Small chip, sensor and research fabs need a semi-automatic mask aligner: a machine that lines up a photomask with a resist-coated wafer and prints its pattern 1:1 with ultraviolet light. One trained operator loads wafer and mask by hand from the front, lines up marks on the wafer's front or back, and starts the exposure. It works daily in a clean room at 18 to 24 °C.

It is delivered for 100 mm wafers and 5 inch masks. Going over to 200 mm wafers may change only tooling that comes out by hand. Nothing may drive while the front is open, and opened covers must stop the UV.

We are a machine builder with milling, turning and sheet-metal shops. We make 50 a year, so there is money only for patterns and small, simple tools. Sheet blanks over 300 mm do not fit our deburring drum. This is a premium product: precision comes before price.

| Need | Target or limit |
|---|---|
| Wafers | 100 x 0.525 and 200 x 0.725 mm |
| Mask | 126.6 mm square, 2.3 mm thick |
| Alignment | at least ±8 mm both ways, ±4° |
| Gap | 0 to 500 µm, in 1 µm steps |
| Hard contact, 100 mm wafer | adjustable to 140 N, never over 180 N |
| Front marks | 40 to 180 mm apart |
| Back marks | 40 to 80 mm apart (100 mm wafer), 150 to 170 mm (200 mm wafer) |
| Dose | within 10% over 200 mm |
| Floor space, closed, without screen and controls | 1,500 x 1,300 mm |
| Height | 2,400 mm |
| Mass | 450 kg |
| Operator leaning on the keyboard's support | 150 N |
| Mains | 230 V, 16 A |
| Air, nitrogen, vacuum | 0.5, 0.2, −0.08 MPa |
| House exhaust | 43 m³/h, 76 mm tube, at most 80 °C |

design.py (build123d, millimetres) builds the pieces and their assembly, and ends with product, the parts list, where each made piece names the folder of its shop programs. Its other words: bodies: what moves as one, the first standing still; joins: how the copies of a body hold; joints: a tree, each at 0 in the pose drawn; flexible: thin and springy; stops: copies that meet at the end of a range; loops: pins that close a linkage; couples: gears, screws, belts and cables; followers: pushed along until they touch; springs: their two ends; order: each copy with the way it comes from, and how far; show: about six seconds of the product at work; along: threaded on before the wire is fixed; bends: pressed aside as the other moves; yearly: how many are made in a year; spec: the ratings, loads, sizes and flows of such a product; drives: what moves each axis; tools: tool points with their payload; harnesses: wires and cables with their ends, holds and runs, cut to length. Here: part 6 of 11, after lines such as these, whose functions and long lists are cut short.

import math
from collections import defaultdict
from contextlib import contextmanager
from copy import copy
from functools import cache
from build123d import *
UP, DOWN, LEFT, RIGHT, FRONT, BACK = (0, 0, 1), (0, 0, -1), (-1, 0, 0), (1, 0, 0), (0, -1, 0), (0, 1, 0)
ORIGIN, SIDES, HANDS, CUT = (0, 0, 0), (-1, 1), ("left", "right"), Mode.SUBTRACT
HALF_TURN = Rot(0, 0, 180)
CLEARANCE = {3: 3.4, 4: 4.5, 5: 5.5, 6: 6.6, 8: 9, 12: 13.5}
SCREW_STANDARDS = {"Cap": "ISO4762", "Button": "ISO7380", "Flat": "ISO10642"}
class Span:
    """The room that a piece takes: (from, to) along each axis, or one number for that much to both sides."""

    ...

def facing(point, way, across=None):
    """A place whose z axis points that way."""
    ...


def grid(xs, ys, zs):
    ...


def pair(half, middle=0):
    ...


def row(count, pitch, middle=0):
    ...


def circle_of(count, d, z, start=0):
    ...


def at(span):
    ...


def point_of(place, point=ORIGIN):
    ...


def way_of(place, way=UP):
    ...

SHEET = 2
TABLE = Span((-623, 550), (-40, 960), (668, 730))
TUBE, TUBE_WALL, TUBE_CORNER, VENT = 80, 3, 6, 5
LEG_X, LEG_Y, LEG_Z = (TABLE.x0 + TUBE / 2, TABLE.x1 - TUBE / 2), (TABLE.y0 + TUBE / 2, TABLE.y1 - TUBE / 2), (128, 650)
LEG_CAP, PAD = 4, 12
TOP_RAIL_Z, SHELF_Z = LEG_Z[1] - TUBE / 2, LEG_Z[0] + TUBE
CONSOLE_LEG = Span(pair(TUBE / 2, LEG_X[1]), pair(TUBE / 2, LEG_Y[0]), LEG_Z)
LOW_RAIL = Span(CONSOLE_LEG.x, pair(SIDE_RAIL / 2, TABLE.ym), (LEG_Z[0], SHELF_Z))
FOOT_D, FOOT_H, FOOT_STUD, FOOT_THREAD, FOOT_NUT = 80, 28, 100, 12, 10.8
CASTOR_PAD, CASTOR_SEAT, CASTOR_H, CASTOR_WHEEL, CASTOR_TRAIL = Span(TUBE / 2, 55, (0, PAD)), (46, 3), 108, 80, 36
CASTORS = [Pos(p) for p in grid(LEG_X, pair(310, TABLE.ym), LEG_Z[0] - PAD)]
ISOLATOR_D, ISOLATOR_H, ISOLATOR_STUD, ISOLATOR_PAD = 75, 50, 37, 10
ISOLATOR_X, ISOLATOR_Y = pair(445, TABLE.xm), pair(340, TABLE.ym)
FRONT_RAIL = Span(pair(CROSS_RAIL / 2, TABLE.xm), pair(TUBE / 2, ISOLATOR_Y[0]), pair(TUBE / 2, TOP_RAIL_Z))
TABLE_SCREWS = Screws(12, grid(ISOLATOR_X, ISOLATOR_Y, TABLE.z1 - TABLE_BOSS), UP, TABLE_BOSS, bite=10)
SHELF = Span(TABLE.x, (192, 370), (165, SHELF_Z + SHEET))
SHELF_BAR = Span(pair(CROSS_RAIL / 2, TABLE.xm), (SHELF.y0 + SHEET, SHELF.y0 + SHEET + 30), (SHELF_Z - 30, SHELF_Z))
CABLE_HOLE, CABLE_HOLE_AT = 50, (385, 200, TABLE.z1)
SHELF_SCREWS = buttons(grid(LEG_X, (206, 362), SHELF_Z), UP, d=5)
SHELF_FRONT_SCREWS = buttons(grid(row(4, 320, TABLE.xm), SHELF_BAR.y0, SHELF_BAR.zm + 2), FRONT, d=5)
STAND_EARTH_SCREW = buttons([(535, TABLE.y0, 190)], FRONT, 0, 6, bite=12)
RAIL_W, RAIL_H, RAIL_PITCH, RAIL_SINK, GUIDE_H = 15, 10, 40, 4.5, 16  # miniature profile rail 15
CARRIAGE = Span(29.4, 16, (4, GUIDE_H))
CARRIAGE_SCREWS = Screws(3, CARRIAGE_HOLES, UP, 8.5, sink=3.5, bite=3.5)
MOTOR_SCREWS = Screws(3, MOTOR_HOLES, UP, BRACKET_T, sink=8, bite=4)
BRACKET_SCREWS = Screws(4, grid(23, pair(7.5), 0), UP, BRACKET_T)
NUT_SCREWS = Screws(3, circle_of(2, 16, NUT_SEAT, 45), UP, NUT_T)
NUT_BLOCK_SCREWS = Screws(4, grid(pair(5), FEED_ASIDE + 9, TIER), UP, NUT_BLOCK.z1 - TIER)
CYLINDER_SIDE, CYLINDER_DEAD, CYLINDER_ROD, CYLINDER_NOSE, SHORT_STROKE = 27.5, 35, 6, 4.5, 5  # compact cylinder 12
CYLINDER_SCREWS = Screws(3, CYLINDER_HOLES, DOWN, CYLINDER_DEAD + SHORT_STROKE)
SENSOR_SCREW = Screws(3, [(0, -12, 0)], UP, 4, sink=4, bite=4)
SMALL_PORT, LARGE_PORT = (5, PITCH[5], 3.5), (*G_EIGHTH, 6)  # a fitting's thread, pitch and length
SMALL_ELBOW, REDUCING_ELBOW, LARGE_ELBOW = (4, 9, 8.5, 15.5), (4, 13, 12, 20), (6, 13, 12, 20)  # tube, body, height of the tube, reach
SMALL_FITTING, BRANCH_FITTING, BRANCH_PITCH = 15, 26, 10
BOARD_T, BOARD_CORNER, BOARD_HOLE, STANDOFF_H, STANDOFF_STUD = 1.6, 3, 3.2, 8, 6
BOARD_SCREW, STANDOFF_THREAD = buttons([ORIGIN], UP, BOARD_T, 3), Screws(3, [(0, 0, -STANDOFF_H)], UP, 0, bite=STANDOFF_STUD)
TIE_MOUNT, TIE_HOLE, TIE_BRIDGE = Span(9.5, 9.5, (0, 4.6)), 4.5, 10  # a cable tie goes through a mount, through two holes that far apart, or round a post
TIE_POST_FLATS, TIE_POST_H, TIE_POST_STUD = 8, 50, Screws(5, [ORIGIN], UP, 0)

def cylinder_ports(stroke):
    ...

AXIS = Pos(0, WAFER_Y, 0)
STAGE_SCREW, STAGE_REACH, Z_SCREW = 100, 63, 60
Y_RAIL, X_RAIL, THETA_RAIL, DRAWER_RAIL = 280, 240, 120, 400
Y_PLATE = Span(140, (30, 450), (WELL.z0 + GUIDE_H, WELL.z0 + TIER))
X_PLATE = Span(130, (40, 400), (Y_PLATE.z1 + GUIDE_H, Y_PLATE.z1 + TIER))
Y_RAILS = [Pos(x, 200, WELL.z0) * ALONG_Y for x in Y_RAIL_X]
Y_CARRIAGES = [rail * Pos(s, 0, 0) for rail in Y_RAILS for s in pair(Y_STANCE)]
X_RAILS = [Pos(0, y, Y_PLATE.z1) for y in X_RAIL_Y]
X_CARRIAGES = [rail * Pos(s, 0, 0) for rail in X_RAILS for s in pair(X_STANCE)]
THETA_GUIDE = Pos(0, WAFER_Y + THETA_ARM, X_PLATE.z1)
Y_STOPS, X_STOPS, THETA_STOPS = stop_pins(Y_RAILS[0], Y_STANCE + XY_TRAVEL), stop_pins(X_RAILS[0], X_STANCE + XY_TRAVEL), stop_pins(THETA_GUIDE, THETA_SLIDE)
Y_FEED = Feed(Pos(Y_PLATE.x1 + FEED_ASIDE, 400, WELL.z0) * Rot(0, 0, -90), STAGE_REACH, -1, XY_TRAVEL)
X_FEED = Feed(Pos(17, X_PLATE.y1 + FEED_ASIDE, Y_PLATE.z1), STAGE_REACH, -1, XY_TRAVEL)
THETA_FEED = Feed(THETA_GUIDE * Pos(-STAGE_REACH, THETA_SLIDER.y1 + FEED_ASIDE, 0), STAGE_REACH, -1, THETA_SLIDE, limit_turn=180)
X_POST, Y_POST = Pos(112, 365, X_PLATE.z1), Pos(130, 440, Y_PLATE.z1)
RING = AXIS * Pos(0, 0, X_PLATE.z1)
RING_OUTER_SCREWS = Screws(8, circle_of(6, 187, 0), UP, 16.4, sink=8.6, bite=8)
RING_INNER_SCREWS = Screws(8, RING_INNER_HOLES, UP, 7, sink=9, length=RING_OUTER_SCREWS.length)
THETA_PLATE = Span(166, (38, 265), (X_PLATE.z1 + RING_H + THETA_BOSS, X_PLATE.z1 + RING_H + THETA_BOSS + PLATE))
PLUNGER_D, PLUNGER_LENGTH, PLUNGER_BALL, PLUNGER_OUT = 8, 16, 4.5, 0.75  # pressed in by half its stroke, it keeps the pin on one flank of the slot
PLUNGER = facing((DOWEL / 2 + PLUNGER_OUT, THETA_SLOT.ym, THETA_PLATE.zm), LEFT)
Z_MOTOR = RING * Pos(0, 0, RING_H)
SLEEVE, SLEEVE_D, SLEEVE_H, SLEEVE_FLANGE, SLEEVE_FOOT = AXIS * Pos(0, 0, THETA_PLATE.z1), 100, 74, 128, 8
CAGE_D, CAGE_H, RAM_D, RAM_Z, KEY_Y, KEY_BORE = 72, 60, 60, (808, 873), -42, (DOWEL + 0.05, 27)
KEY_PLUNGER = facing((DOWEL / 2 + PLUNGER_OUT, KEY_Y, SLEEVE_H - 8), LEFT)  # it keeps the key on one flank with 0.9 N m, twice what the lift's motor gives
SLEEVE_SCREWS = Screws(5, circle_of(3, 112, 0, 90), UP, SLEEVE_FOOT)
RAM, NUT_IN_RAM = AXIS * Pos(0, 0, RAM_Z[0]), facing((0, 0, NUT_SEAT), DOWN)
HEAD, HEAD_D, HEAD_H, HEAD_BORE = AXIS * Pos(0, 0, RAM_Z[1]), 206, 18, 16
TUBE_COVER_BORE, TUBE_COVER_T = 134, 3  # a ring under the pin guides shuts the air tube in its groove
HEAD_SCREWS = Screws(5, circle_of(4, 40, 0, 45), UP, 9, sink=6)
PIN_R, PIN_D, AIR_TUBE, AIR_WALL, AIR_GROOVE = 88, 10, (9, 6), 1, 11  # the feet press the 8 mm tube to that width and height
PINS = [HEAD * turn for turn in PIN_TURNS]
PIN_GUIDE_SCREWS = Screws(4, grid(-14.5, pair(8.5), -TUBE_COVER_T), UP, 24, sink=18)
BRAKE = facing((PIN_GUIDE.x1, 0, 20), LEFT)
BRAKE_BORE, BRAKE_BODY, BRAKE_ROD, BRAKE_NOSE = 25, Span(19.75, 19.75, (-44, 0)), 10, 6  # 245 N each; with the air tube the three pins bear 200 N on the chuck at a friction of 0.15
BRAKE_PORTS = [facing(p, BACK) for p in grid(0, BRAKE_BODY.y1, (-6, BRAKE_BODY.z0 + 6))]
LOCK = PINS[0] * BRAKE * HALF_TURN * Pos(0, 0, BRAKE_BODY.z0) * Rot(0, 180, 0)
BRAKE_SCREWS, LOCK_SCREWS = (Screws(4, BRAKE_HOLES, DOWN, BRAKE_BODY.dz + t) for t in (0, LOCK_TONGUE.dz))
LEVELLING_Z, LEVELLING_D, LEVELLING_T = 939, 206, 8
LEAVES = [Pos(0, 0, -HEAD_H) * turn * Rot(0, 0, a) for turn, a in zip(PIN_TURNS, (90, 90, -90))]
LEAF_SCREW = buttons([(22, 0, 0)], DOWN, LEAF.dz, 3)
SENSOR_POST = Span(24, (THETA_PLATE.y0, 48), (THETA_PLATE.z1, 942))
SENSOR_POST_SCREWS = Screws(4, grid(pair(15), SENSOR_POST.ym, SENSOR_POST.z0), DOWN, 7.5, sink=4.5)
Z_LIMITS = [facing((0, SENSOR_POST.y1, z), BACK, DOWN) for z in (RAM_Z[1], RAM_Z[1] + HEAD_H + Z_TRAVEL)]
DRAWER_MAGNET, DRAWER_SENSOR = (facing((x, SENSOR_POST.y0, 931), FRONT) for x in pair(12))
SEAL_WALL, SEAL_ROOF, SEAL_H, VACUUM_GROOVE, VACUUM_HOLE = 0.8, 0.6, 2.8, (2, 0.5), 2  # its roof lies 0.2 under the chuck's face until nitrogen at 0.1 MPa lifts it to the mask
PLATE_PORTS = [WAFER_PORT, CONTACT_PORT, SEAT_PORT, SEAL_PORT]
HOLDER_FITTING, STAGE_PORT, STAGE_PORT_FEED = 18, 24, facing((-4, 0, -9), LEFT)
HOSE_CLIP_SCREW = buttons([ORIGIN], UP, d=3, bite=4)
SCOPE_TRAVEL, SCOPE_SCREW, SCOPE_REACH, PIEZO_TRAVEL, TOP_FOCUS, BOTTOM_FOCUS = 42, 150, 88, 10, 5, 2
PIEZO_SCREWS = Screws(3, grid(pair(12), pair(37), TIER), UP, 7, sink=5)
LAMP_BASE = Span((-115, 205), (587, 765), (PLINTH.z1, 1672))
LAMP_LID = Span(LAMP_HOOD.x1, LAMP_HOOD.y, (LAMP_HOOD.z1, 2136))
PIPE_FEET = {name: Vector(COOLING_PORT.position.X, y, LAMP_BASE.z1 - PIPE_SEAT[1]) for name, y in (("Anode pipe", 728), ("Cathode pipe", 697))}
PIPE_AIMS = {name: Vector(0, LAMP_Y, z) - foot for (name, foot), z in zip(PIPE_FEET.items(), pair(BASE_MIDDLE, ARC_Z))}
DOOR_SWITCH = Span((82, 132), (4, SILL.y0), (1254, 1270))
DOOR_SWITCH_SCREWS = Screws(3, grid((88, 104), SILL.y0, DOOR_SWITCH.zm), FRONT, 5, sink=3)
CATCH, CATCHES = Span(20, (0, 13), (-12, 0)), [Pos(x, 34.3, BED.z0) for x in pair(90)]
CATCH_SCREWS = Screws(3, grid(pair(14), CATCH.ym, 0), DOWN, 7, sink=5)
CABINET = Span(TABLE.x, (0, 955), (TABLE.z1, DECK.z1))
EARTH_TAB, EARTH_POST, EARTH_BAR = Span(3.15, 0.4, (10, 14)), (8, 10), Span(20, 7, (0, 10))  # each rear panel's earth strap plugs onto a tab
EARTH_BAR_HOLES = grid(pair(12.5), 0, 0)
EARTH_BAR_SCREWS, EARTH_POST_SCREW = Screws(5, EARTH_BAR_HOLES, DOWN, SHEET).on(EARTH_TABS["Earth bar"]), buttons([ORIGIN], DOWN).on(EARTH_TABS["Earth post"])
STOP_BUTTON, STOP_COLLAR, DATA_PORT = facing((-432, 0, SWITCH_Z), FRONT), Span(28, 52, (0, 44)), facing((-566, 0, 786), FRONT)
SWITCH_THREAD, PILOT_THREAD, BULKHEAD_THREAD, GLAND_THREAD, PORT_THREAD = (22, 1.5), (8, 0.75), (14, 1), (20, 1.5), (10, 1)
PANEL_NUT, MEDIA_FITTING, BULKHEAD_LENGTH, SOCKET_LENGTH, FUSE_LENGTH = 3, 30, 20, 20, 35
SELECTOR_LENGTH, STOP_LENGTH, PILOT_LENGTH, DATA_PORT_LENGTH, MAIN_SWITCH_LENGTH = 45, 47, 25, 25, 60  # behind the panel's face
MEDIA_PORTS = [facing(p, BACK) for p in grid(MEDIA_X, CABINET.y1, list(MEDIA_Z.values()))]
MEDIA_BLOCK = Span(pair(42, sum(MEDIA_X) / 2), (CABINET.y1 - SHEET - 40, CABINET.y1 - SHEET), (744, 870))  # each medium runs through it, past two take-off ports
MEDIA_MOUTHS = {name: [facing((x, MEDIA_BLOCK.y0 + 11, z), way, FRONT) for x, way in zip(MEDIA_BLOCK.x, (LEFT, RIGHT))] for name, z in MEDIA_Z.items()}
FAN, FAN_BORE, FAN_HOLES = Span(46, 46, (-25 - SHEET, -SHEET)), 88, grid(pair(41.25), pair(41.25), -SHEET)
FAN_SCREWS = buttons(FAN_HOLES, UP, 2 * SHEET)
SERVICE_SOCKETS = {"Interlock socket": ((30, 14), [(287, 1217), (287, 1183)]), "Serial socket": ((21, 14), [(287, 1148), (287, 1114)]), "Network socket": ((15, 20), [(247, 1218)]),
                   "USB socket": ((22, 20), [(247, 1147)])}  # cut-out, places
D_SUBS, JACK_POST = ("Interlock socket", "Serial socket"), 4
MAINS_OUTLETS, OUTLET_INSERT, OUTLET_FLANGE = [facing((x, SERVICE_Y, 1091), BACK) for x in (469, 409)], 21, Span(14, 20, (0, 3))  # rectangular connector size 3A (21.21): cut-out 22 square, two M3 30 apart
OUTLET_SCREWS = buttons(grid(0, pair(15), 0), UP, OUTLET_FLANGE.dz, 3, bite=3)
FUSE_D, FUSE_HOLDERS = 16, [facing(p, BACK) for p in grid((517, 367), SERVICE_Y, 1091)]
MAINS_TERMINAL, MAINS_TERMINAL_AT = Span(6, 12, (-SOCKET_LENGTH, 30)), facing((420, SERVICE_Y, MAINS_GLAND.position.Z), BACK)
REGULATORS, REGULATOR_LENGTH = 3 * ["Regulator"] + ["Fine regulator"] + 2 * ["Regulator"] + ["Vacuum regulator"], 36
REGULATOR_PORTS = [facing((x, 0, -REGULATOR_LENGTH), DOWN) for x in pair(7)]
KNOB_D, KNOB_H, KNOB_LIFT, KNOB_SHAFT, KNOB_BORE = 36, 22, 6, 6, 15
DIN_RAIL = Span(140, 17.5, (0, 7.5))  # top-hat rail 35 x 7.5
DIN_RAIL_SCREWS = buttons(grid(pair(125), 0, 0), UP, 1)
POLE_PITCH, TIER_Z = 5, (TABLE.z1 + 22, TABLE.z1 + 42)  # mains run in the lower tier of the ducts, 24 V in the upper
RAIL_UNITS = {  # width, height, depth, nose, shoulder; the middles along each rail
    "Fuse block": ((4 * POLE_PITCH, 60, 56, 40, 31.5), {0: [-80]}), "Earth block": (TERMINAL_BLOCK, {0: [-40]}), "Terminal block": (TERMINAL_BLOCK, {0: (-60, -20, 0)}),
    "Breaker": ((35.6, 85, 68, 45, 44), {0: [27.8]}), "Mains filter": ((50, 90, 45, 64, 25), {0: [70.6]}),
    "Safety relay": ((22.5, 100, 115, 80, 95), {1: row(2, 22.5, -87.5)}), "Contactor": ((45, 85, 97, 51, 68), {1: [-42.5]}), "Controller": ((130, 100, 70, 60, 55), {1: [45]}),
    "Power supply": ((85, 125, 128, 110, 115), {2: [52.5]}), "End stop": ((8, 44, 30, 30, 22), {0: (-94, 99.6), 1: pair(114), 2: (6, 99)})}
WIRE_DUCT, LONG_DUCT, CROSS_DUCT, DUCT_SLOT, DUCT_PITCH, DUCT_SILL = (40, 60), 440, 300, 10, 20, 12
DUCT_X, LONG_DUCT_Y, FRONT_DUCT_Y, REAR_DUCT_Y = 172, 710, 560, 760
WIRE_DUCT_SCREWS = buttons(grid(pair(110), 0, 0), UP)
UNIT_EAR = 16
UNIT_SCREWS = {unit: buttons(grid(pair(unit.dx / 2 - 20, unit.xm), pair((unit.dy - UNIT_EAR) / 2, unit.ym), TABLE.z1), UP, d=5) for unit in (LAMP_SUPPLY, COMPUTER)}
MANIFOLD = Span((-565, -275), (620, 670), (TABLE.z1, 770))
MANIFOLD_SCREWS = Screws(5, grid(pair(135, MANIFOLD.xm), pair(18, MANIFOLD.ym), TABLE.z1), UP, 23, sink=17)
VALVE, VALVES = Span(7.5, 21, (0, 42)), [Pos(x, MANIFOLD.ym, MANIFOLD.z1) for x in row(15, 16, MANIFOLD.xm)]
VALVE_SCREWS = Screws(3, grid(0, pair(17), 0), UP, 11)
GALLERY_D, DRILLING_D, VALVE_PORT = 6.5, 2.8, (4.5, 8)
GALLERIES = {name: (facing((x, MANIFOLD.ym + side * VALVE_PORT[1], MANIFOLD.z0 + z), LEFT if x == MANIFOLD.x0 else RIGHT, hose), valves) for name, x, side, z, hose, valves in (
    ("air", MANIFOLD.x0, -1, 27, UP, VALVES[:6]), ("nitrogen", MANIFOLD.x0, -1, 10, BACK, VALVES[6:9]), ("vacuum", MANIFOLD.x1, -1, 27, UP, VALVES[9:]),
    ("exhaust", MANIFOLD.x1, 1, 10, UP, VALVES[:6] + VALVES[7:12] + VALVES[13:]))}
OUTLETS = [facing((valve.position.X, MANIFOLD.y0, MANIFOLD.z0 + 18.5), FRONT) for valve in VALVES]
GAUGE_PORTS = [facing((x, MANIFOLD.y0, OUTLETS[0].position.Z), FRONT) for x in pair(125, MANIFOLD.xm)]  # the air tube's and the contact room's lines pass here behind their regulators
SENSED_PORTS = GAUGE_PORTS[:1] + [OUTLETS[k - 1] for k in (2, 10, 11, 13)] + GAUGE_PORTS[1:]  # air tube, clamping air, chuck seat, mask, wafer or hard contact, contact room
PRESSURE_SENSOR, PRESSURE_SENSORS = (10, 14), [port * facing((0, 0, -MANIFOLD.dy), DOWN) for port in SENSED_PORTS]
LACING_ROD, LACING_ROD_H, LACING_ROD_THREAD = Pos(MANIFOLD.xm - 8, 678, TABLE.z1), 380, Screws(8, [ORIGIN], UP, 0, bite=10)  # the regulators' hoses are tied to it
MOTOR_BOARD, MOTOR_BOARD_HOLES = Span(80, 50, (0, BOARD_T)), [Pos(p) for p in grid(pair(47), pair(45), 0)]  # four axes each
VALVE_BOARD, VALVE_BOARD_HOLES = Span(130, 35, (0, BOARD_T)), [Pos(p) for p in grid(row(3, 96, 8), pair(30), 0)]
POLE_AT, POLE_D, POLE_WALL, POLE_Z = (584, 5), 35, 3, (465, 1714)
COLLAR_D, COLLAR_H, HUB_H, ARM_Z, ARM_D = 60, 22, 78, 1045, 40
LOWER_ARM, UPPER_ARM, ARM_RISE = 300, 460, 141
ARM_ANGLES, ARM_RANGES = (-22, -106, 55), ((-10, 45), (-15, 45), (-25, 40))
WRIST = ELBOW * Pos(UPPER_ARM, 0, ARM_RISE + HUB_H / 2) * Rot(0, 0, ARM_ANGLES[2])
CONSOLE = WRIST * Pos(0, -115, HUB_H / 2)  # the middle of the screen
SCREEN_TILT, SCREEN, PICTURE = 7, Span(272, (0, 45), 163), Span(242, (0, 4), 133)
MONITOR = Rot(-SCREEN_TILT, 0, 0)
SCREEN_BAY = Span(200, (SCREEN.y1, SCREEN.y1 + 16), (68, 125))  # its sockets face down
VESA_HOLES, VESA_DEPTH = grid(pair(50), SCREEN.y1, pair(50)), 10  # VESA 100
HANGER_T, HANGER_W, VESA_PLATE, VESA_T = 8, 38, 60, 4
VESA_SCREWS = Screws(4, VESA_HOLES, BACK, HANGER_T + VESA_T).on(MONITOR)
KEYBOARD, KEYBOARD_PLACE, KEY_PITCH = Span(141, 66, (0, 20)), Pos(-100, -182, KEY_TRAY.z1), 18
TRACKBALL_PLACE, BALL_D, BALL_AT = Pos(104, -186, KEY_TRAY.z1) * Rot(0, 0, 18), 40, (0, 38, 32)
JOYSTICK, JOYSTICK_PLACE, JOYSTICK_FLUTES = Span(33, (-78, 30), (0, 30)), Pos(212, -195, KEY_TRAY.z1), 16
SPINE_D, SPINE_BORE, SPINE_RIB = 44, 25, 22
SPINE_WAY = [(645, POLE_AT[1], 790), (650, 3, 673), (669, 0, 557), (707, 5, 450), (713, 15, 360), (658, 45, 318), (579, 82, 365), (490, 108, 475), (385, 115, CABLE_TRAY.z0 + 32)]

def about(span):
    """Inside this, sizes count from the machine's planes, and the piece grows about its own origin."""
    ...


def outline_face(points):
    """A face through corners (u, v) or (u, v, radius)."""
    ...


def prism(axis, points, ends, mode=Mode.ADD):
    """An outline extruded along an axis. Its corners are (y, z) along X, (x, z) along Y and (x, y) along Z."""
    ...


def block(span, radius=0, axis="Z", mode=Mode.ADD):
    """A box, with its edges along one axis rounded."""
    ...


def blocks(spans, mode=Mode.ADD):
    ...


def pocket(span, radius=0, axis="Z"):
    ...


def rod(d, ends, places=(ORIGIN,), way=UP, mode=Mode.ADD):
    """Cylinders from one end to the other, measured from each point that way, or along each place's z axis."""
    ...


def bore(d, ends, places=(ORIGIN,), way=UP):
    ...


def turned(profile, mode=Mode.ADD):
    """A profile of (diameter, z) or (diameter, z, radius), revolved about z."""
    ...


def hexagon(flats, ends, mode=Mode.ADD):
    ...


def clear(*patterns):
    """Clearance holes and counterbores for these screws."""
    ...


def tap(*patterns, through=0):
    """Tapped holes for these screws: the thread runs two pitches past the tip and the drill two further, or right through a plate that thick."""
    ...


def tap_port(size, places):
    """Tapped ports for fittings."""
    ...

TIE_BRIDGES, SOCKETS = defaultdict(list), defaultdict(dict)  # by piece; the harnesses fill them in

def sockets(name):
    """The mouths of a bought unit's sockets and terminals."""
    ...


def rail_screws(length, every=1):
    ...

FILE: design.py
def make_door_switch():
    s = DOOR_SWITCH
    with BuildPart() as part, about(s):
        block(s, 3, "Y")
        rod(11, (0, 8), [(s.x1 - 12, s.y0, s.zm)], FRONT)
        clear(DOOR_SWITCH_SCREWS)
    return part.part


def make_catch():
    with BuildPart() as part:
        block(CATCH)
        clear(CATCH_SCREWS)
    return part.part


def make_selector():
    with BuildPart() as part:
        turned([(0, -SELECTOR_LENGTH), (20, -SELECTOR_LENGTH), (20, -16), (22, -16), (22, 0), (29.5, 0), (29.5, 8, 2), (24, 8), (24, 12), (0, 12)])
        block(Span(3, 13, (12, 25)), 2.5)
    return part.part


def make_pilot_lamp():
    with BuildPart() as part:
        turned([(0, -PILOT_LENGTH), (8, -PILOT_LENGTH), (8, 0), (14, 0), (12, 3), (8, 3), (8, 6, 2.5), (0, 6)])
    return part.part


def make_stop_button():
    with BuildPart() as part:
        turned([(0, -STOP_LENGTH), (20, -STOP_LENGTH), (20, -16), (22, -16), (22, 0), (29.5, 0), (29.5, 11), (22, 11), (22, 20), (40, 20), (40, 34, 4), (20, 39), (0, 39)])
    return part.part


def make_stop_collar():
    c = STOP_COLLAR
    with BuildPart() as part:
        turned([(22.3, 0), (c.dy - 4, 0, 6), (c.dy, c.z1), (c.dy - 7, c.z1), (c.dy - 11, SHEET, 6), (22.3, SHEET)])
        block(c, mode=Mode.INTERSECT)
    return part.part


def make_data_port():
    with BuildPart() as part:
        turned([(0, -DATA_PORT_LENGTH), (22, -DATA_PORT_LENGTH), (22, 0), (32, 0), (32, 11, 2), (0, 11)])
        block(Span(5, (-28, -10), (2, 7)), 3)
    return part.part


def make_fitting(thread, flats, height, tube_d, behind):
    """A fitting on its thread, with a hexagon and a round nose that takes a tube or a cable."""
    passage = min(tube_d - 2, thread - 3)
    with BuildPart() as part:
        turned([(passage, -behind), (thread, -behind), (thread, 0), (flats - 1, 0), (flats - 1, height - 4), (flats - 4, height - 4), (flats - 4, height - 2), (flats - 1, height - 2),
                (flats - 1, height), (tube_d, height), (tube_d, 5), (passage, 5)])
        hexagon(flats, (0, 4))
        bore(passage, (0, 4))
    return part.part


def make_media_fitting():
    with BuildPart() as part:
        add(make_fitting(BULKHEAD_THREAD[0], 17, MEDIA_FITTING, 8, BULKHEAD_LENGTH))
        turned([(0, 2), (9, 2), (9, 5), (3, 5), (3, 10), (0, 10)])  # its valve, shut until a tube is pushed in
    return part.part


def make_hose_clip():
    with BuildPart() as part:
        block(Span(6, 11, (0, 12)))
        pocket(Span(3.2, 11, (SHEET, 12)))
        clear(HOSE_CLIP_SCREW)
    return part.part


def make_regulator():
    neck = BULKHEAD_THREAD[0]
    with BuildPart() as part:
        turned([(0, -REGULATOR_LENGTH), (28, -REGULATOR_LENGTH), (28, -SHEET), (neck, -SHEET), (neck, 5), (KNOB_SHAFT, 5), (KNOB_SHAFT, 20), (0, 20)])
        bore(SMALL_ELBOW[0], (-16, 0), REGULATOR_PORTS)
        bore(20, (14 - REGULATOR_LENGTH, 20 - REGULATOR_LENGTH))
    return part.part


def make_stage_port():
    tail = STAGE_PORT_FEED.position.Z
    with BuildPart() as part:
        add(make_fitting(PORT_THREAD[0], 17, STAGE_PORT, 6, 5))
        rod(8, (tail - 3, -5))
        bore(3, (tail - 1.5, 0))
        bore(SMALL_ELBOW[0], (-4, 0), [STAGE_PORT_FEED])
    return part.part


def make_branch_fitting(hoses):
    (d, _, length), (tube_d, body, height, _), mouths = SMALL_PORT, SMALL_ELBOW, grid(0, row(hoses, BRANCH_PITCH), 0)
    with BuildPart() as part:
        rod(d, (-length, 0))
        hexagon(body - 1, (0, 4))
        block(Span(body / 2 + 0.5, hoses * BRANCH_PITCH / 2, (4, 13)), 4)
        rod(body, (13, BRANCH_FITTING), mouths)
        bore(tube_d, (height - 2, BRANCH_FITTING), mouths)
        bore(tube_d - 1, pair(mouths[-1][1]), [(0, 0, height)], BACK)
        bore(tube_d - 1.5, (-length, height))
    return part.part


def make_mains_terminal():
    t = MAINS_TERMINAL
    with BuildPart() as part:
        block(t, 2)
        block(Span(t.x1 + 2, t.y1 + 2, (0, t.z1)), 2)
        for side in SIDES:
            prism("X", [(side * t.y1, -SHEET), (side * (t.y1 + 0.6), -SHEET), (side * t.y1, -9)], pair(3))
        sockets("Mains terminal")
    return part.part


def make_service_socket(name):
    x, y = (size / 2 - 0.1 for size in SERVICE_SOCKETS[name][0])
    with BuildPart() as part:
        block(Span(x, y, (-SOCKET_LENGTH, 0)), 2)
        block(Span(x + (2 * JACK_POST if name in D_SUBS else 2.5), y + 2.5, (0, 2.5)), 2)
        if name in D_SUBS:
            with Locations(grid(pair(x + JACK_POST), 0, 2.5)):
                hexagon(5, (0, 4.5))
                bore(2.5, (0, 4.5))
        for side in SIDES:
            prism("X", [(side * y, -SHEET), (side * (y + 0.6), -SHEET), (side * y, -9)], pair(3))
        pocket(Span(x - 2, y - 3, (-9, 2.5)), 1)
    return part.part


def make_mains_outlet():
    half, high = OUTLET_INSERT / 2, 24
    with BuildPart() as part:
        block(OUTLET_FLANGE, 6)
        block(Span(half + 1.5, half + 1.5, (0, high)), 2)
        block(Span(half, half, (-SOCKET_LENGTH, 0)), 1)
        pocket(Span(half, half, (high - 8, high)), 1)
        block(Span(half - 2, half - 2, (0, high + 6)), 1)
        bore(2.6, (high - 6, high + 6), circle_of(4, 11, 0, 45))
        clear(OUTLET_SCREWS)
    return part.part


def make_fuse_holder():
    d = FUSE_D - 0.1
    with BuildPart() as part:
        turned([(0, -FUSE_LENGTH), (12, -FUSE_LENGTH), (d, -8), (d + 0.9, -SHEET), (d, -SHEET), (d, 0), (20, 0), (20, 3), (14, 3), (14, 7, 1), (0, 7)])
        pocket(Span(5, 0.6, (5, 7)))
    return part.part


def make_main_switch():
    with BuildPart() as part:
        block(Span(24, 24, (0, 6)), 4)
        turned([(0, -MAIN_SWITCH_LENGTH), (20, -MAIN_SWITCH_LENGTH), (20, -16), (SWITCH_THREAD[0], -16), (SWITCH_THREAD[0], 6), (36, 6), (36, 14, 2), (0, 14)])
        block(Span(4, 20, (14, 30)), 3)
    return part.part


def make_grommet(hole, wall):
    with BuildPart() as part:
        turned([(hole - 4, 2, 1), (hole + 6, 2, 1), (hole + 6, 0), (hole, 0), (hole, -wall), (hole + 1.4, -wall), (hole - 1, -wall - 3), (hole - 4, -wall - 3)])
    return part.part


def make_hole_plug():
    d = BULKHEAD_THREAD[0] + 0.3
    with BuildPart() as part:
        turned([(0, 2), (20, 2, 1), (20, 0), (d, 0), (d, -SHEET), (d + 0.8, -SHEET), (d - 1, -7), (d - 2.4, -7), (d - 2.4, 0), (0, 0)])
    return part.part


def make_fan():
    with BuildPart() as part:
        block(FAN, 5)
        bore(FAN_BORE, FAN.z)
        rod(37, FAN.z)
        with PolarLocations(0, 7):
            prism("X", [(-7, FAN.z0 + 3), (-5, FAN.z0 + 3), (7, FAN.z1 - 3), (5, FAN.z1 - 3)], (15, 44.5))
        bore(4, (-10, 0), FAN_HOLES)
    return part.part


def make_fan_guard():
    with BuildPart() as part:
        with PolarLocations(0, 4, 45):
            for wire in pair(3.2):  # each leg is a hairpin
                block(Span((14, 58), pair(0.8, wire), (0, SHEET)))
        for d in range(30, 91, 15):
            turned([(d - 1.6, 1), (d + 1.6, 1), (d + 1.6, 3), (d - 1.6, 3)])
        rod(10, (SHEET, 2 * SHEET), FAN_HOLES)
        clear(FAN_SCREWS)
    return part.part


# ---------------------------------------------------------------- Electrics and valves
def gallery_depth(mouth, valves):
    return max(abs(valve.position.X + VALVE_PORT[0] - mouth.position.X) for valve in valves) + DRILLING_D


def make_pressure_sensor():
    (d, long), (port, _, length) = PRESSURE_SENSOR, SMALL_PORT
    with BuildPart() as part:
        rod(port, (-length, 0))
        hexagon(d, (0, 4))
        rod(d - 0.5, (4, long))
        bore(VACUUM_HOLE, (-length, 0))
    return part.part


def make_earth_bar():
    with BuildPart() as part:
        block(EARTH_BAR, 1)
        block(EARTH_TAB)
        bore(EARTH_BAR_SCREWS.d, EARTH_BAR.z, EARTH_BAR_HOLES)
    return part.part


def make_earth_post():
    across, high = EARTH_POST
    with BuildPart() as part:
        hexagon(across, (0, high))
        block(EARTH_TAB)
        bore(EARTH_POST_SCREW.d, (0, high - 2))
    return part.part


def make_manifold():
    m = MANIFOLD
    with BuildPart() as part, about(m):
        block(m)
        for mouth, valves in GALLERIES.values():
            _, y, z = mouth.position
            bore(GALLERY_D, (-gallery_depth(mouth, valves), 0), [mouth])
            tap_port(LARGE_PORT, [mouth])
            bore(DRILLING_D, (z, m.z1), [(valve.position.X + VALVE_PORT[0], y, 0) for valve in valves])
        bore(DRILLING_D - 0.3, (OUTLETS[0].position.Z - m.z1, 0), VALVES)
        bore(DRILLING_D, (-m.dy / 2 - 2, 0), OUTLETS)
        bore(DRILLING_D, (-m.dy, 0), SENSED_PORTS)
        tap_port(SMALL_PORT, OUTLETS + GAUGE_PORTS + PRESSURE_SENSORS)
        clear(MANIFOLD_SCREWS)
        tap(VALVE_SCREWS.on(*VALVES))
    return part.part


def make_media_block():
    with BuildPart() as part, about(MEDIA_BLOCK):
        block(MEDIA_BLOCK)
        for mouths in MEDIA_MOUTHS.values():
            bore(GALLERY_D, (-MEDIA_BLOCK.dx, 0), mouths[:1])
            tap_port(LARGE_PORT, mouths)
        tap_port((*BULKHEAD_THREAD, BULKHEAD_LENGTH), MEDIA_PORTS)
        bore(CLEARANCE[5], (mouths[0].position.Y - CABINET.y1, 0), MEDIA_PORTS)
    return part.part


def make_lacing_rod():
    with BuildPart() as part:
        rod(LACING_ROD_THREAD.d, (-LACING_ROD_THREAD.length, LACING_ROD_H))
        chamfer(part.edges().filter_by(GeomType.CIRCLE), 0.5)
    return part.part


def make_board(span, holes):
    with BuildPart() as part:
        block(span, BOARD_CORNER)
        bore(BOARD_HOLE, span.z, holes)
    return part.part


def make_motor_board():
    return make_board(MOTOR_BOARD, MOTOR_BOARD_HOLES)


def make_valve_board():
    return make_board(VALVE_BOARD, VALVE_BOARD_HOLES)


def make_board_standoff():
    with BuildPart() as part:
        hexagon(5.5, (-STANDOFF_H, 0))
        rod(3, (-STANDOFF_H - STANDOFF_STUD, -STANDOFF_H))
        bore(3, (-6, 0))
    return part.part


def make_valve():
    with BuildPart() as part:
        block(Span(VALVE.x, VALVE.y, (0, VALVE_SCREWS.grip)))
        block(Span(VALVE.x, 12, VALVE.z))
        clear(VALVE_SCREWS)
    return part.part


def make_din_rail():
    half = [(13.5, 0), (13.5, 6.5), (DIN_RAIL.y1, 6.5), (DIN_RAIL.y1, DIN_RAIL.z1), (12.5, DIN_RAIL.z1), (12.5, 1)]
    with BuildPart() as part:
        prism("X", half + [(-y, z) for y, z in half[::-1]], DIN_RAIL.x)
        clear(DIN_RAIL_SCREWS)
    return part.part


def make_rail_unit(name):
    (width, height, depth, nose, shoulder), face = RAIL_UNITS[name][0], DIN_RAIL.z1
    with BuildPart() as part:
        block(Span(width / 2, height / 2, (2, face + shoulder)))
        block(Span(width / 2, nose / 2, (face, face + depth)))
        pocket(Span(width / 2, DIN_RAIL.y1 - 0.7, (0, face)))
        pocket(Span(width / 2, DIN_RAIL.y1 + 0.1, (face - 1.1, face)))
        if name.endswith("block"):  # four terminals side by side, with a screw at each end
            blocks([Span(pair(0.2, x), height, (face + shoulder, face + depth)) for x in row(3, POLE_PITCH)], CUT)
            bore(3.4, (-8, 0), grid(row(4, POLE_PITCH), pair(nose / 2 - 5), face + depth))
        if SOCKETS[name]:
            sockets(name)
    return part.part


def make_wire_duct(length, mouths=()):
    wide, high = WIRE_DUCT
    with BuildPart() as part:
        block(Span(length / 2, wide / 2, (0, high)))
        pocket(Span(length / 2, wide / 2 - SHEET, (SHEET, high - SHEET)))
        pocket(Span(length / 2, wide / 2 - SHEET - 0.6, (SHEET, high)))  # the lid snaps under these lips
        blocks([Span(pair(DUCT_SLOT / 2, x), wide / 2, (DUCT_SILL, high)) for x in row(length // DUCT_PITCH, DUCT_PITCH)]
               + [Span(pair(mouth.dy / 2, mouth.ym - LONG_DUCT_Y), wide / 2, (DUCT_SILL, high)) for mouth in mouths], CUT)
        clear(WIRE_DUCT_SCREWS)
    return part.part


def make_duct_cover(length):
    wide, high = WIRE_DUCT
    lip = wide / 2 - SHEET - 0.6
    half = [(wide / 2, high + 1.5), (wide / 2, high), (lip, high), (lip, high - SHEET), (lip + 0.5, high - SHEET), (lip - 0.4, high - 4), (lip - 1, high - 4), (lip - 1, high)]
    with BuildPart() as part:
        prism("X", half + [(-y, z) for y, z in half[::-1]], pair(length / 2))
    return part.part


def make_cased_unit(name, unit):
    with BuildPart() as part:
        with about(unit):
            block(Span(unit.x, unit.y, (unit.z0, unit.z0 + SHEET)))
            block(Span(unit.x, (unit.y0 + UNIT_EAR, unit.y1 - UNIT_EAR), unit.z))
            blocks([Span(pair(4, x), unit.y, (unit.z1 - 8, unit.z1)) for x in row(12, 16, unit.xm)], CUT)
            clear(UNIT_SCREWS[unit])
        sockets(name)
    return part.part


def make_tie_mount():
    with BuildPart() as part:
        block(Span(TIE_MOUNT.x, TIE_MOUNT.y, (0, 1.5)), 2)
        block(Span(4.5, 4.5, TIE_MOUNT.z), 1)
        pocket(Span(2.2, TIE_MOUNT.y, (1.5, 3.3)))
    return part.part


def make_tie_post():
    with BuildPart() as part:
        hexagon(TIE_POST_FLATS, (0, TIE_POST_H))
        rod(TIE_POST_STUD.d, (-TIE_POST_STUD.length, 0))
    return part.part


# ---------------------------------------------------------------- Bought: console
def make_pole_cap():
    with BuildPart() as part:
        turned([(0, -15), (POLE_D - 2 * POLE_WALL + 0.1, -15), (POLE_D - 2 * POLE_WALL + 0.1, 0), (POLE_D + 2, 0), (POLE_D + 2, 8, 2), (0, 8)])
    return part.part


def stop_peg(angle):
    """The peg on a hub's top face that limits the swing of the hub above."""
    rod(5, (0, 4), [Rot(0, 0, angle) * Pos(-24, 0, 0)])


def stop_groove(swing):
    """The groove in a hub's underside, in which that peg runs."""
    section = Rot(0, 0, -swing[1]) * (Plane.XZ * outline_face([(-26.7, 0), (-21.3, 0), (-21.3, 4.5), (-26.7, 4.5)]))
    add(Solid.revolve(section, swing[1] - swing[0], Axis.Z), mode=CUT)
    with Locations(*[Rot(0, 0, -angle) for angle in swing]):
        pocket(Span((-26.6, -21.4), 2.5, (0, 4.5)))


def pivot_pin():
    turned([(0, 0), (24, 0), (24, HUB_H - 6), (32, HUB_H - 6), (32, HUB_H), (0, HUB_H)])


def pivot_hub(swing):
    turned([(24.1, 0), (COLLAR_D, 0), (COLLAR_D, HUB_H, 3), (32.2, HUB_H), (32.2, HUB_H - 6.05), (24.1, HUB_H - 6.05)])
    stop_groove(swing)


def make_arm_collar():
    with BuildPart() as part:
        turned([(POLE_D, -COLLAR_H), (COLLAR_D, -COLLAR_H, 2), (COLLAR_D, -4), (COLLAR_D - 3, -4), (COLLAR_D - 3, 0), (POLE_D, 0)])
        stop_peg(0)
        rod(16, (24, 50), [(0, 0, -13)], FRONT)  # clamping lever
        prism("Y", [(-8, -21, 3), (48, -34, 4), (50, -22, 4), (-8, -5, 3)], (-58, -46))
    return part.part


def make_top_collar():
    with BuildPart() as part:
        turned([(POLE_D, 0), (COLLAR_D - 3, 0), (COLLAR_D - 3, 4), (COLLAR_D, 4), (COLLAR_D, COLLAR_H, 2), (POLE_D, COLLAR_H)])
    return part.part


def make_lower_arm():
    with BuildPart() as part:
        rod(COLLAR_D, (0, HUB_H), grid((0, LOWER_ARM), 0, 0))
        rod(ARM_D, (0, LOWER_ARM), [(0, 0, HUB_H / 2)], RIGHT)
        bore(POLE_D + 0.1, (0, HUB_H))
        stop_groove(ARM_RANGES[0])
        with Locations((LOWER_ARM, 0, HUB_H)):
            pivot_pin()
            stop_peg(ARM_ANGLES[1])
    return part.part


def make_upper_arm():
    with BuildPart() as part:
        pivot_hub(ARM_RANGES[1])
        prism("Y", [(20, 15), (UPPER_ARM - 20, ARM_RISE - 25), (UPPER_ARM - 20, ARM_RISE + 25), (20, 65)], pair(ARM_D / 2))
        with Locations((UPPER_ARM, 0, ARM_RISE + HUB_H / 2)):
            rod(COLLAR_D, (-HUB_H, 0))
            pivot_pin()
            stop_peg(ARM_ANGLES[2])
    return part.part


def make_arm_head():
    back = SCREEN.y1 + HANGER_T
    with BuildPart() as part:
        pivot_hub(ARM_RANGES[2])
        with Locations(WRIST.inverse() * CONSOLE):
            with Locations(MONITOR):
                block(Span(VESA_PLATE, (back, back + VESA_T), VESA_PLATE), 8, "Y")
                block(Span(16, (back, 94), (-10, 30)))
            clear(VESA_SCREWS)
    return part.part


def make_monitor():
    with BuildPart() as part:
        block(SCREEN, 16, "Y")
        fillet(part.faces().sort_by(Axis.Y)[0].edges(), 6)
        chamfer(part.faces().sort_by(Axis.Y)[-1].edges(), 14)
        block(SCREEN_BAY, 8, "Y")
        pocket(PICTURE)
        sockets("Monitor")
        bore(4, (-VESA_DEPTH, 0), VESA_HOLES, BACK)
    return part.part


def make_keyboard():
    k = KEYBOARD
    keys = [Span(pair(7.5, x), pair(7.5, y), (10, k.z1 + y / 20)) for x in row(15, KEY_PITCH) for y in row(6, KEY_PITCH + 1) if y > -40 or not -65 < x < 30]
    with BuildPart() as part:
        block(k, 8)
        prism("X", [(k.y0, 12), (k.y1, 19), (k.y1, k.z1), (k.y0, k.z1)], k.x, CUT)
        blocks(keys + [Span((-61.5, 25.5), pair(7.5, -47.5), (10, 17.5))])
    return part.part


def make_trackball():
    half = [(0.55, -0.75), (0.78, -0.2), (1, 0.35), (0.7, 0.8)]  # its plan, as shares of width and length
    with BuildPart() as part:
        for z, y, wide, long in ((0, 0, 40, 76), (8, 0, 43, 78), (20, 3, 38, 70), (31, 6, 27, 54), (38, 4, 13, 30)):
            with BuildSketch(Plane((0, y, z))):
                with BuildLine():
                    Spline([(u * wide, v * long) for u, v in [(0, -1)] + half + [(0, 1)] + [(-u, v) for u, v in half[::-1]]], periodic=True)
                make_face()
        loft()
        for side in SIDES:  # buttons
            with Locations(Pos(side * 28, 22, 20) * Rot(0, side * 45, 0)):
                block(Span(9, 17, (0, 8)), 8)
        with Locations(BALL_AT):
            Sphere(BALL_D / 2 + 0.05, mode=CUT)
    return part.part


def make_ball(d):
    with BuildPart() as part:
        Sphere(d / 2)
    return part.part


def make_joystick():
    with BuildPart() as part:
        block(JOYSTICK, 14)
        fillet(part.faces().sort_by(Axis.Z)[-1].edges(), 9)
        turned([(0, 30), (46, 30), (46, 37, 3), (37, 37), (37, 44, 3), (28, 44), (28, 51, 3), (16, 51), (14, 64), (24, 66), (36, 76, 3), (31, 108, 4), (0, 108)])
        block(Span(24, 24, (JOYSTICK.z1 - 2, JOYSTICK.z1 + 2)), 3)  # the boot's bezel, with its rivets
        rod(4.5, (0, 3), grid(pair(20), pair(20), JOYSTICK.z1))
        bore(4, (83, 106), circle_of(JOYSTICK_FLUTES, 35, 0, 10))
        rod(8, (0, 1.5), grid(pair(5.5), 0, 108))  # two thumb buttons
    return part.part


def spine_path():
    return Edge.make_spline([Vector(p) - Vector(SPINE_WAY[0]) for p in SPINE_WAY], tangents=[DOWN, LEFT])


def make_cable_spine():
    path = spine_path()
    count, core, pole = int(path.length // SPINE_RIB), SPINE_D - 14, POLE_AT[0] - SPINE_WAY[0][0]
    ribs = [((k + share) / count, d) for k in range(count) for share, d in ((0, core), (0.2, SPINE_D), (0.8, SPINE_D))] + [(1, core)]
    with BuildPart() as part:
        rod(SPINE_D + 2, (0, 16), grid((0, pole), 0, 0))  # its head clips on the pole
        block(Span((pole, 0), 6, (0, 16)))
        bore(POLE_D, (0, 16), [(pole, 0, 0)])
        pocket(Span((pole - SPINE_D, pole), POLE_D / 2 - 0.7, (0, 16)))
        for rings, mode in ((ribs, Mode.ADD), ([(t, SPINE_BORE) for t, _ in ribs[::3]], CUT)):
            add(Solid.make_loft([Wire.make_circle(d / 2, Plane(path @ t, (path % t).cross(Vector(BACK)), path % t)) for t, d in rings], ruled=True), mode=mode)
        bore(SPINE_BORE + 1, (-0.5, 16))
    return part.part


# ---------------------------------------------------------------- Copies, bodies and order of assembly
PLACES, BODIES, JOINS, STEPS, SCREW_KINDS = defaultdict(list), defaultdict(list, frame=[]), [], [[]], {}


def new(name, places, body="frame"):
    """Names new copies of a piece at these places."""
    places = places if isinstance(places, list) else [places]
    names = [f"{name}-{len(PLACES[name]) + k + 1}" for k in range(len(places))]
    PLACES[name] += [p if isinstance(p, Location) else Pos(p) for p in places]
    BODIES[body] += names
    return names


def step(names, way=UP, travel=150, then=None):
    """They come from that way; with a second move, round a corner."""
    move = {"path": [[v * travel for v in way], list(then)]} if then else {"from": list(way), "travel": travel}
    STEPS[-1].append({"put": names, **(move if STEPS[-1] else {})})
    return names


def put(name, places, way=UP, travel=150, body="frame", then=None):
    return step(new(name, places, body), way, travel, then)


def screw_in(screws, body="frame", travel=0, then=None):
    name = f"{screws.head} screw M{screws.d}x{screws.length}"
    SCREW_KINDS[name] = f"{SCREW_STANDARDS[screws.head]} M{screws.d}x{screws.length}"
    by_way = defaultdict(list)
    for seat in screws.seats:
        by_way[tuple(way_of(seat))].append(seat * Pos(0, 0, screws.grip))
    for way, places in by_way.items():
        put(name, places, way, travel or screws.length + screws.sink + 2, body, then)


def join(kind, names, others):
    JOINS.extend([a, b, kind] for a, b in zip(names, others * len(names)))


@contextmanager
def aside(name, way=UP, travel=150, then=None):
    """What is put inside this is built aside, and goes in as one."""
    STEPS.append([])
    yield
    group = {"group": name, "steps": STEPS.pop()}
    STEPS[-1].append(group)
    step(["@" + name], way, travel, then)


def fit_guide(name, length, rails, carriages, stops, bed, on, moves):
    up = way_of(rails[0])
    put(name, rails, up, 40, on)
    screw_in(rail_screws(length).on(*rails), on)
    for carriage, body in zip(carriages, moves * len(carriages)):
        to_end = length / 2 + CARRIAGE.x1 + 2 - point_of(rails[0].inverse() * carriage)[0]
        put("Carriage", carriage, way_of(carriage, RIGHT), to_end, body, then=[100 * v for v in up])
    join("press", put("Dowel 6x20", stops, up, 40, on), bed)


def fit_motor(kind, place, on, rotor, length):
    step(new(f"{kind} motor", place, on) + new(f"{kind} lead screw", place, rotor), way_of(place, DOWN), length + 10)
    screw_in(MOTOR_SCREWS.on(place), on)


def fit_nut(kind, place, body, length):
    put(f"{kind} nut", place, way_of(place), length, body)
    screw_in(NUT_SCREWS.on(place), body)


def fit_sensors(places, body="frame"):
    put("Limit switch", places, way_of(places[0]), 30, body)
    screw_in(SENSOR_SCREW.on(*places), body)


def fit_board(name, place, holes, body="frame"):
    put("Board standoff", [place * hole for hole in holes], way_of(place), 30, body)
    put(name, place, way_of(place), 30, body)
    screw_in(BOARD_SCREW.on(*holes).on(place), body)


def fit_vacuum_ports(places, body):
    put("Small elbow", [facing(place.position, DOWN, BACK) for place in places], DOWN, 30, body)


def fit_plunger(place):
    step(new("Plunger", place, "theta") + new("Plunger ball", place * Pos(0, 0, PLUNGER_OUT - PLUNGER_BALL / 2), "theta"), RIGHT, 30)


def fit_feed(kind, feed, on, moves, length):
    fit_sensors(feed.limits, on)
    with aside(f"{moves} feed", way_of(feed.bracket), 60):
        put("Motor bracket", feed.bracket, body=on)
        fit_motor(kind, feed.motor, on, f"{moves} screw", length)
        put("Nut block", feed.block, way_of(feed.nut), length, moves)
        fit_nut(kind, feed.nut, moves, length)
    screw_in(BRACKET_SCREWS.on(feed.bracket), on)
    screw_in(NUT_BLOCK_SCREWS.on(feed.block), moves)


def fit_holder_clamp(place, moves):
    with aside(moves, way_of(place, DOWN), 30):
        step(new("Short cylinder", place) + new("Short piston rod", place, moves))
        put("Shoe", place * Pos(0, 0, CYLINDER_NOSE), way_of(place), 10, moves)
        put("Small fitting", [place * port for port in cylinder_ports(SHORT_STROKE)], way_of(place, BACK), 20)
    screw_in(CYLINDER_SCREWS.on(place))

def fit_brake(place, moves, turn, locks):
    with aside(moves, way_of(place, DOWN), 30):
        step(new("Brake cylinder", place, "z lift") + new("Brake rod", place, moves))
        put("Brake shoe", place * Pos(0, 0, BRAKE_NOSE), way_of(place), 15, moves)
        put("Small elbow", [place * port * turn for port in BRAKE_PORTS], way_of(place, BACK), 20, "z lift")
    if locks:
        put("Drawer lock", LOCK, BACK, 30, "z lift")
    screw_in((LOCK_SCREWS if locks else BRAKE_SCREWS).on(place), "z lift")


def fit_scope_slide(slide, feed, on, moves, table):
    put("Scope slide", slide, way_of(slide), 40, moves)
    screw_in(CARRIAGE_SCREWS.on(slide), moves)
    fit_feed("Scope", feed, on, moves, SCOPE_SCREW)
    step(new("Piezo base", slide, moves) + new("Piezo table", slide, table), way_of(slide), 40)
    screw_in(PIEZO_SCREWS.on(slide), moves)


def fit_in_panel(name, places, nut, wall=SHEET):
    put(name, places, way_of(places[0]), 60)
    put(nut, [place * facing((0, 0, -wall), DOWN) for place in places], way_of(places[0], DOWN), 60)


def fit_cooling_pipe(name):
    aim = PIPE_AIMS[name]
    join("glue", put(name, facing(PIPE_FEET[name], UP, (aim.X, aim.Y, 0)), UP, LAMP_LID.z1 - LAMP_BASE.z0), ["Lamp base-1"])


def build_stand():
    corners = grid(LEG_X, LEG_Y, 0)
    legs = step(new("Leg", [(x, y, LEG_Z[0]) for x, y, _ in corners[:2]]) + new("Console leg", at(CONSOLE_LEG)) + new("Leg", (LEG_X[1], LEG_Y[1], LEG_Z[0])))
    low, top = put("Low rail", grid(LEG_X, TABLE.ym, LOW_RAIL.z0), UP, 540), put("Top rail", grid(LEG_X, TABLE.ym, TOP_RAIL_Z))
    cross = put("Cross rail", grid(TABLE.xm, ISOLATOR_Y, FRONT_RAIL.z0))
    ties = put("Cross rail", (TABLE.xm, TABLE.ym + TUBE / 2, LOW_RAIL.z0), DOWN) + put("Shelf bar", at(SHELF_BAR), DOWN)
    for k in (0, 1):
        join("weld", legs[2 * k:2 * k + 2] + ties, [low[k]])
        join("weld", legs[2 * k:2 * k + 2] + cross, [top[k]])
    join("weld", put("Leg cap", grid(LEG_X, LEG_Y, LEG_Z[1])), legs)
    join("weld", put("Foot pad", grid(LEG_X, LEG_Y, LEG_Z[0] - PAD), DOWN), legs)
    join("weld", put("Castor pad", CASTORS, DOWN), sorted(2 * low))
    join("weld", put("Isolator pad", grid(ISOLATOR_X, ISOLATOR_Y, LEG_Z[1])), cross)
    for k, (x, y, _) in enumerate(corners):
        with aside(f"foot {k + 1}", DOWN, 30):
            put("Levelling foot", (x, y, 0))
            put("Foot nut", (x, y, LEG_Z[0] - PAD - FOOT_NUT))
    for castor in CASTORS:
        step(new("Castor fork", castor) + new("Castor wheel", castor * facing((0, CASTOR_TRAIL, CASTOR_WHEEL / 2 - CASTOR_H), RIGHT)), DOWN)
    put("Shelf", at(SHELF), UP, 60, then=(-TABLE.dx - 10, 0, 0))
    screw_in(SHELF_SCREWS)
    screw_in(SHELF_FRONT_SCREWS)
    screw_in(STAND_EARTH_SCREW)
    put("Isolator", grid(ISOLATOR_X, ISOLATOR_Y, LEG_Z[1] + ISOLATOR_PAD))
    put("Table", at(TABLE))
    join("snap", put("Table grommet", CABLE_HOLE_AT), ["Table-1"])
    screw_in(TABLE_SCREWS)


def build_stage():
    fit_guide("Y rail", Y_RAIL, Y_RAILS, Y_CARRIAGES, Y_STOPS, ["Table-1"], "frame", ["y stage"])
    put("Y plate", at(Y_PLATE), body="y stage")
    screw_in(CARRIAGE_SCREWS.on(*Y_CARRIAGES), "y stage")
    fit_feed("Stage", Y_FEED, "frame", "y stage", STAGE_SCREW)
    fit_guide("X rail", X_RAIL, X_RAILS, X_CARRIAGES, X_STOPS, ["Y plate-1"], "y stage", ["x stage"])
    put("X plate", at(X_PLATE), body="x stage")
    screw_in(CARRIAGE_SCREWS.on(*X_CARRIAGES), "x stage")
    fit_feed("Stage", X_FEED, "y stage", "x stage", STAGE_SCREW)
    fit_guide("Theta rail", THETA_RAIL, [THETA_GUIDE], [THETA_GUIDE], THETA_STOPS, ["X plate-1"], "x stage", ["theta slide"])
    slider = put("Theta slider", THETA_GUIDE, body="theta slide")
    screw_in(CARRIAGE_SCREWS.on(THETA_GUIDE), "theta slide")
    join("press", put("Dowel 6x24", THETA_GUIDE * Pos(0, 0, GUIDE_H), body="theta slide"), slider)
    fit_feed("Stage", THETA_FEED, "x stage", "theta slide", STAGE_SCREW)
    step(new("Tie post", Y_POST, "y stage") + new("Tie post", X_POST, "x stage"))
    step(new("Outer ring", RING, "x stage") + new("Inner ring", RING, "theta"))
    screw_in(RING_OUTER_SCREWS.on(RING), "x stage")
    with aside("theta plate"):
        put("Theta plate", at(THETA_PLATE), body="theta")
        fit_motor("Lift", Z_MOTOR, "theta", "z lift screw", Z_SCREW)
        put("Sensor post", at(SENSOR_POST), body="theta")
        screw_in(SENSOR_POST_SCREWS, "theta")
        fit_sensors(Z_LIMITS, "theta")
        fit_sensors([DRAWER_SENSOR], "theta")
        put("Pot magnet", DRAWER_MAGNET, FRONT, body="theta")
    screw_in(RING_INNER_SCREWS.on(RING), "theta")
    fit_plunger(PLUNGER)
    sleeve = put("Z sleeve", SLEEVE, body="theta")
    screw_in(SLEEVE_SCREWS.on(SLEEVE), "theta")
    join("press", put("Ball cage", SLEEVE * Pos(0, 0, SLEEVE_FOOT), body="theta"), sleeve)
    with aside("ram"):
        put("Z ram", RAM, body="z lift")
        fit_nut("Lift", RAM * NUT_IN_RAM, "z lift", Z_SCREW)
    base = put("Levelling base", HEAD, body="z lift")
    screw_in(HEAD_SCREWS.on(HEAD), "z lift")
    join("press", put("Dowel 6x40", HEAD * Pos(0, KEY_Y, HEAD_H - TUBE_COVER_T - 40), body="z lift"), base)
    fit_plunger(SLEEVE * KEY_PLUNGER)
    join("rests", put("Air tube", HEAD * Pos(0, 0, HEAD_H - AIR_GROOVE + AIR_TUBE[1] / 2), body="z lift"), base)
    put("Tube cover", HEAD, body="z lift")
    for k, pin in enumerate(PINS, 1):
        put("Levelling pin", pin, body=f"levelling pin {k}")
    put("Pin guide", PINS, body="z lift")
    screw_in(PIN_GUIDE_SCREWS.on(*PINS), "z lift")
    for k, pin in enumerate(PINS, 1):
        fit_brake(pin * BRAKE, f"brake {k}", HALF_TURN if k == 2 else Location(), locks=k == 1)
    with aside("levelling plate"):
        place = AXIS * Pos(0, 0, LEVELLING_Z)
        put("Levelling plate", place, body="wedge")
        fit_vacuum_ports([place * port for port in PLATE_PORTS], "wedge")
    for leaf in LEAVES:
        outward = tuple(leaf.position.normalized() * 120)
        put("Hold-down leaf", place * leaf, way_of(leaf, RIGHT), 16, "wedge", then=outward)
        screw_in(LEAF_SCREW.on(place * leaf), "wedge", LEAF_SCREW.length + 0.5, outward)
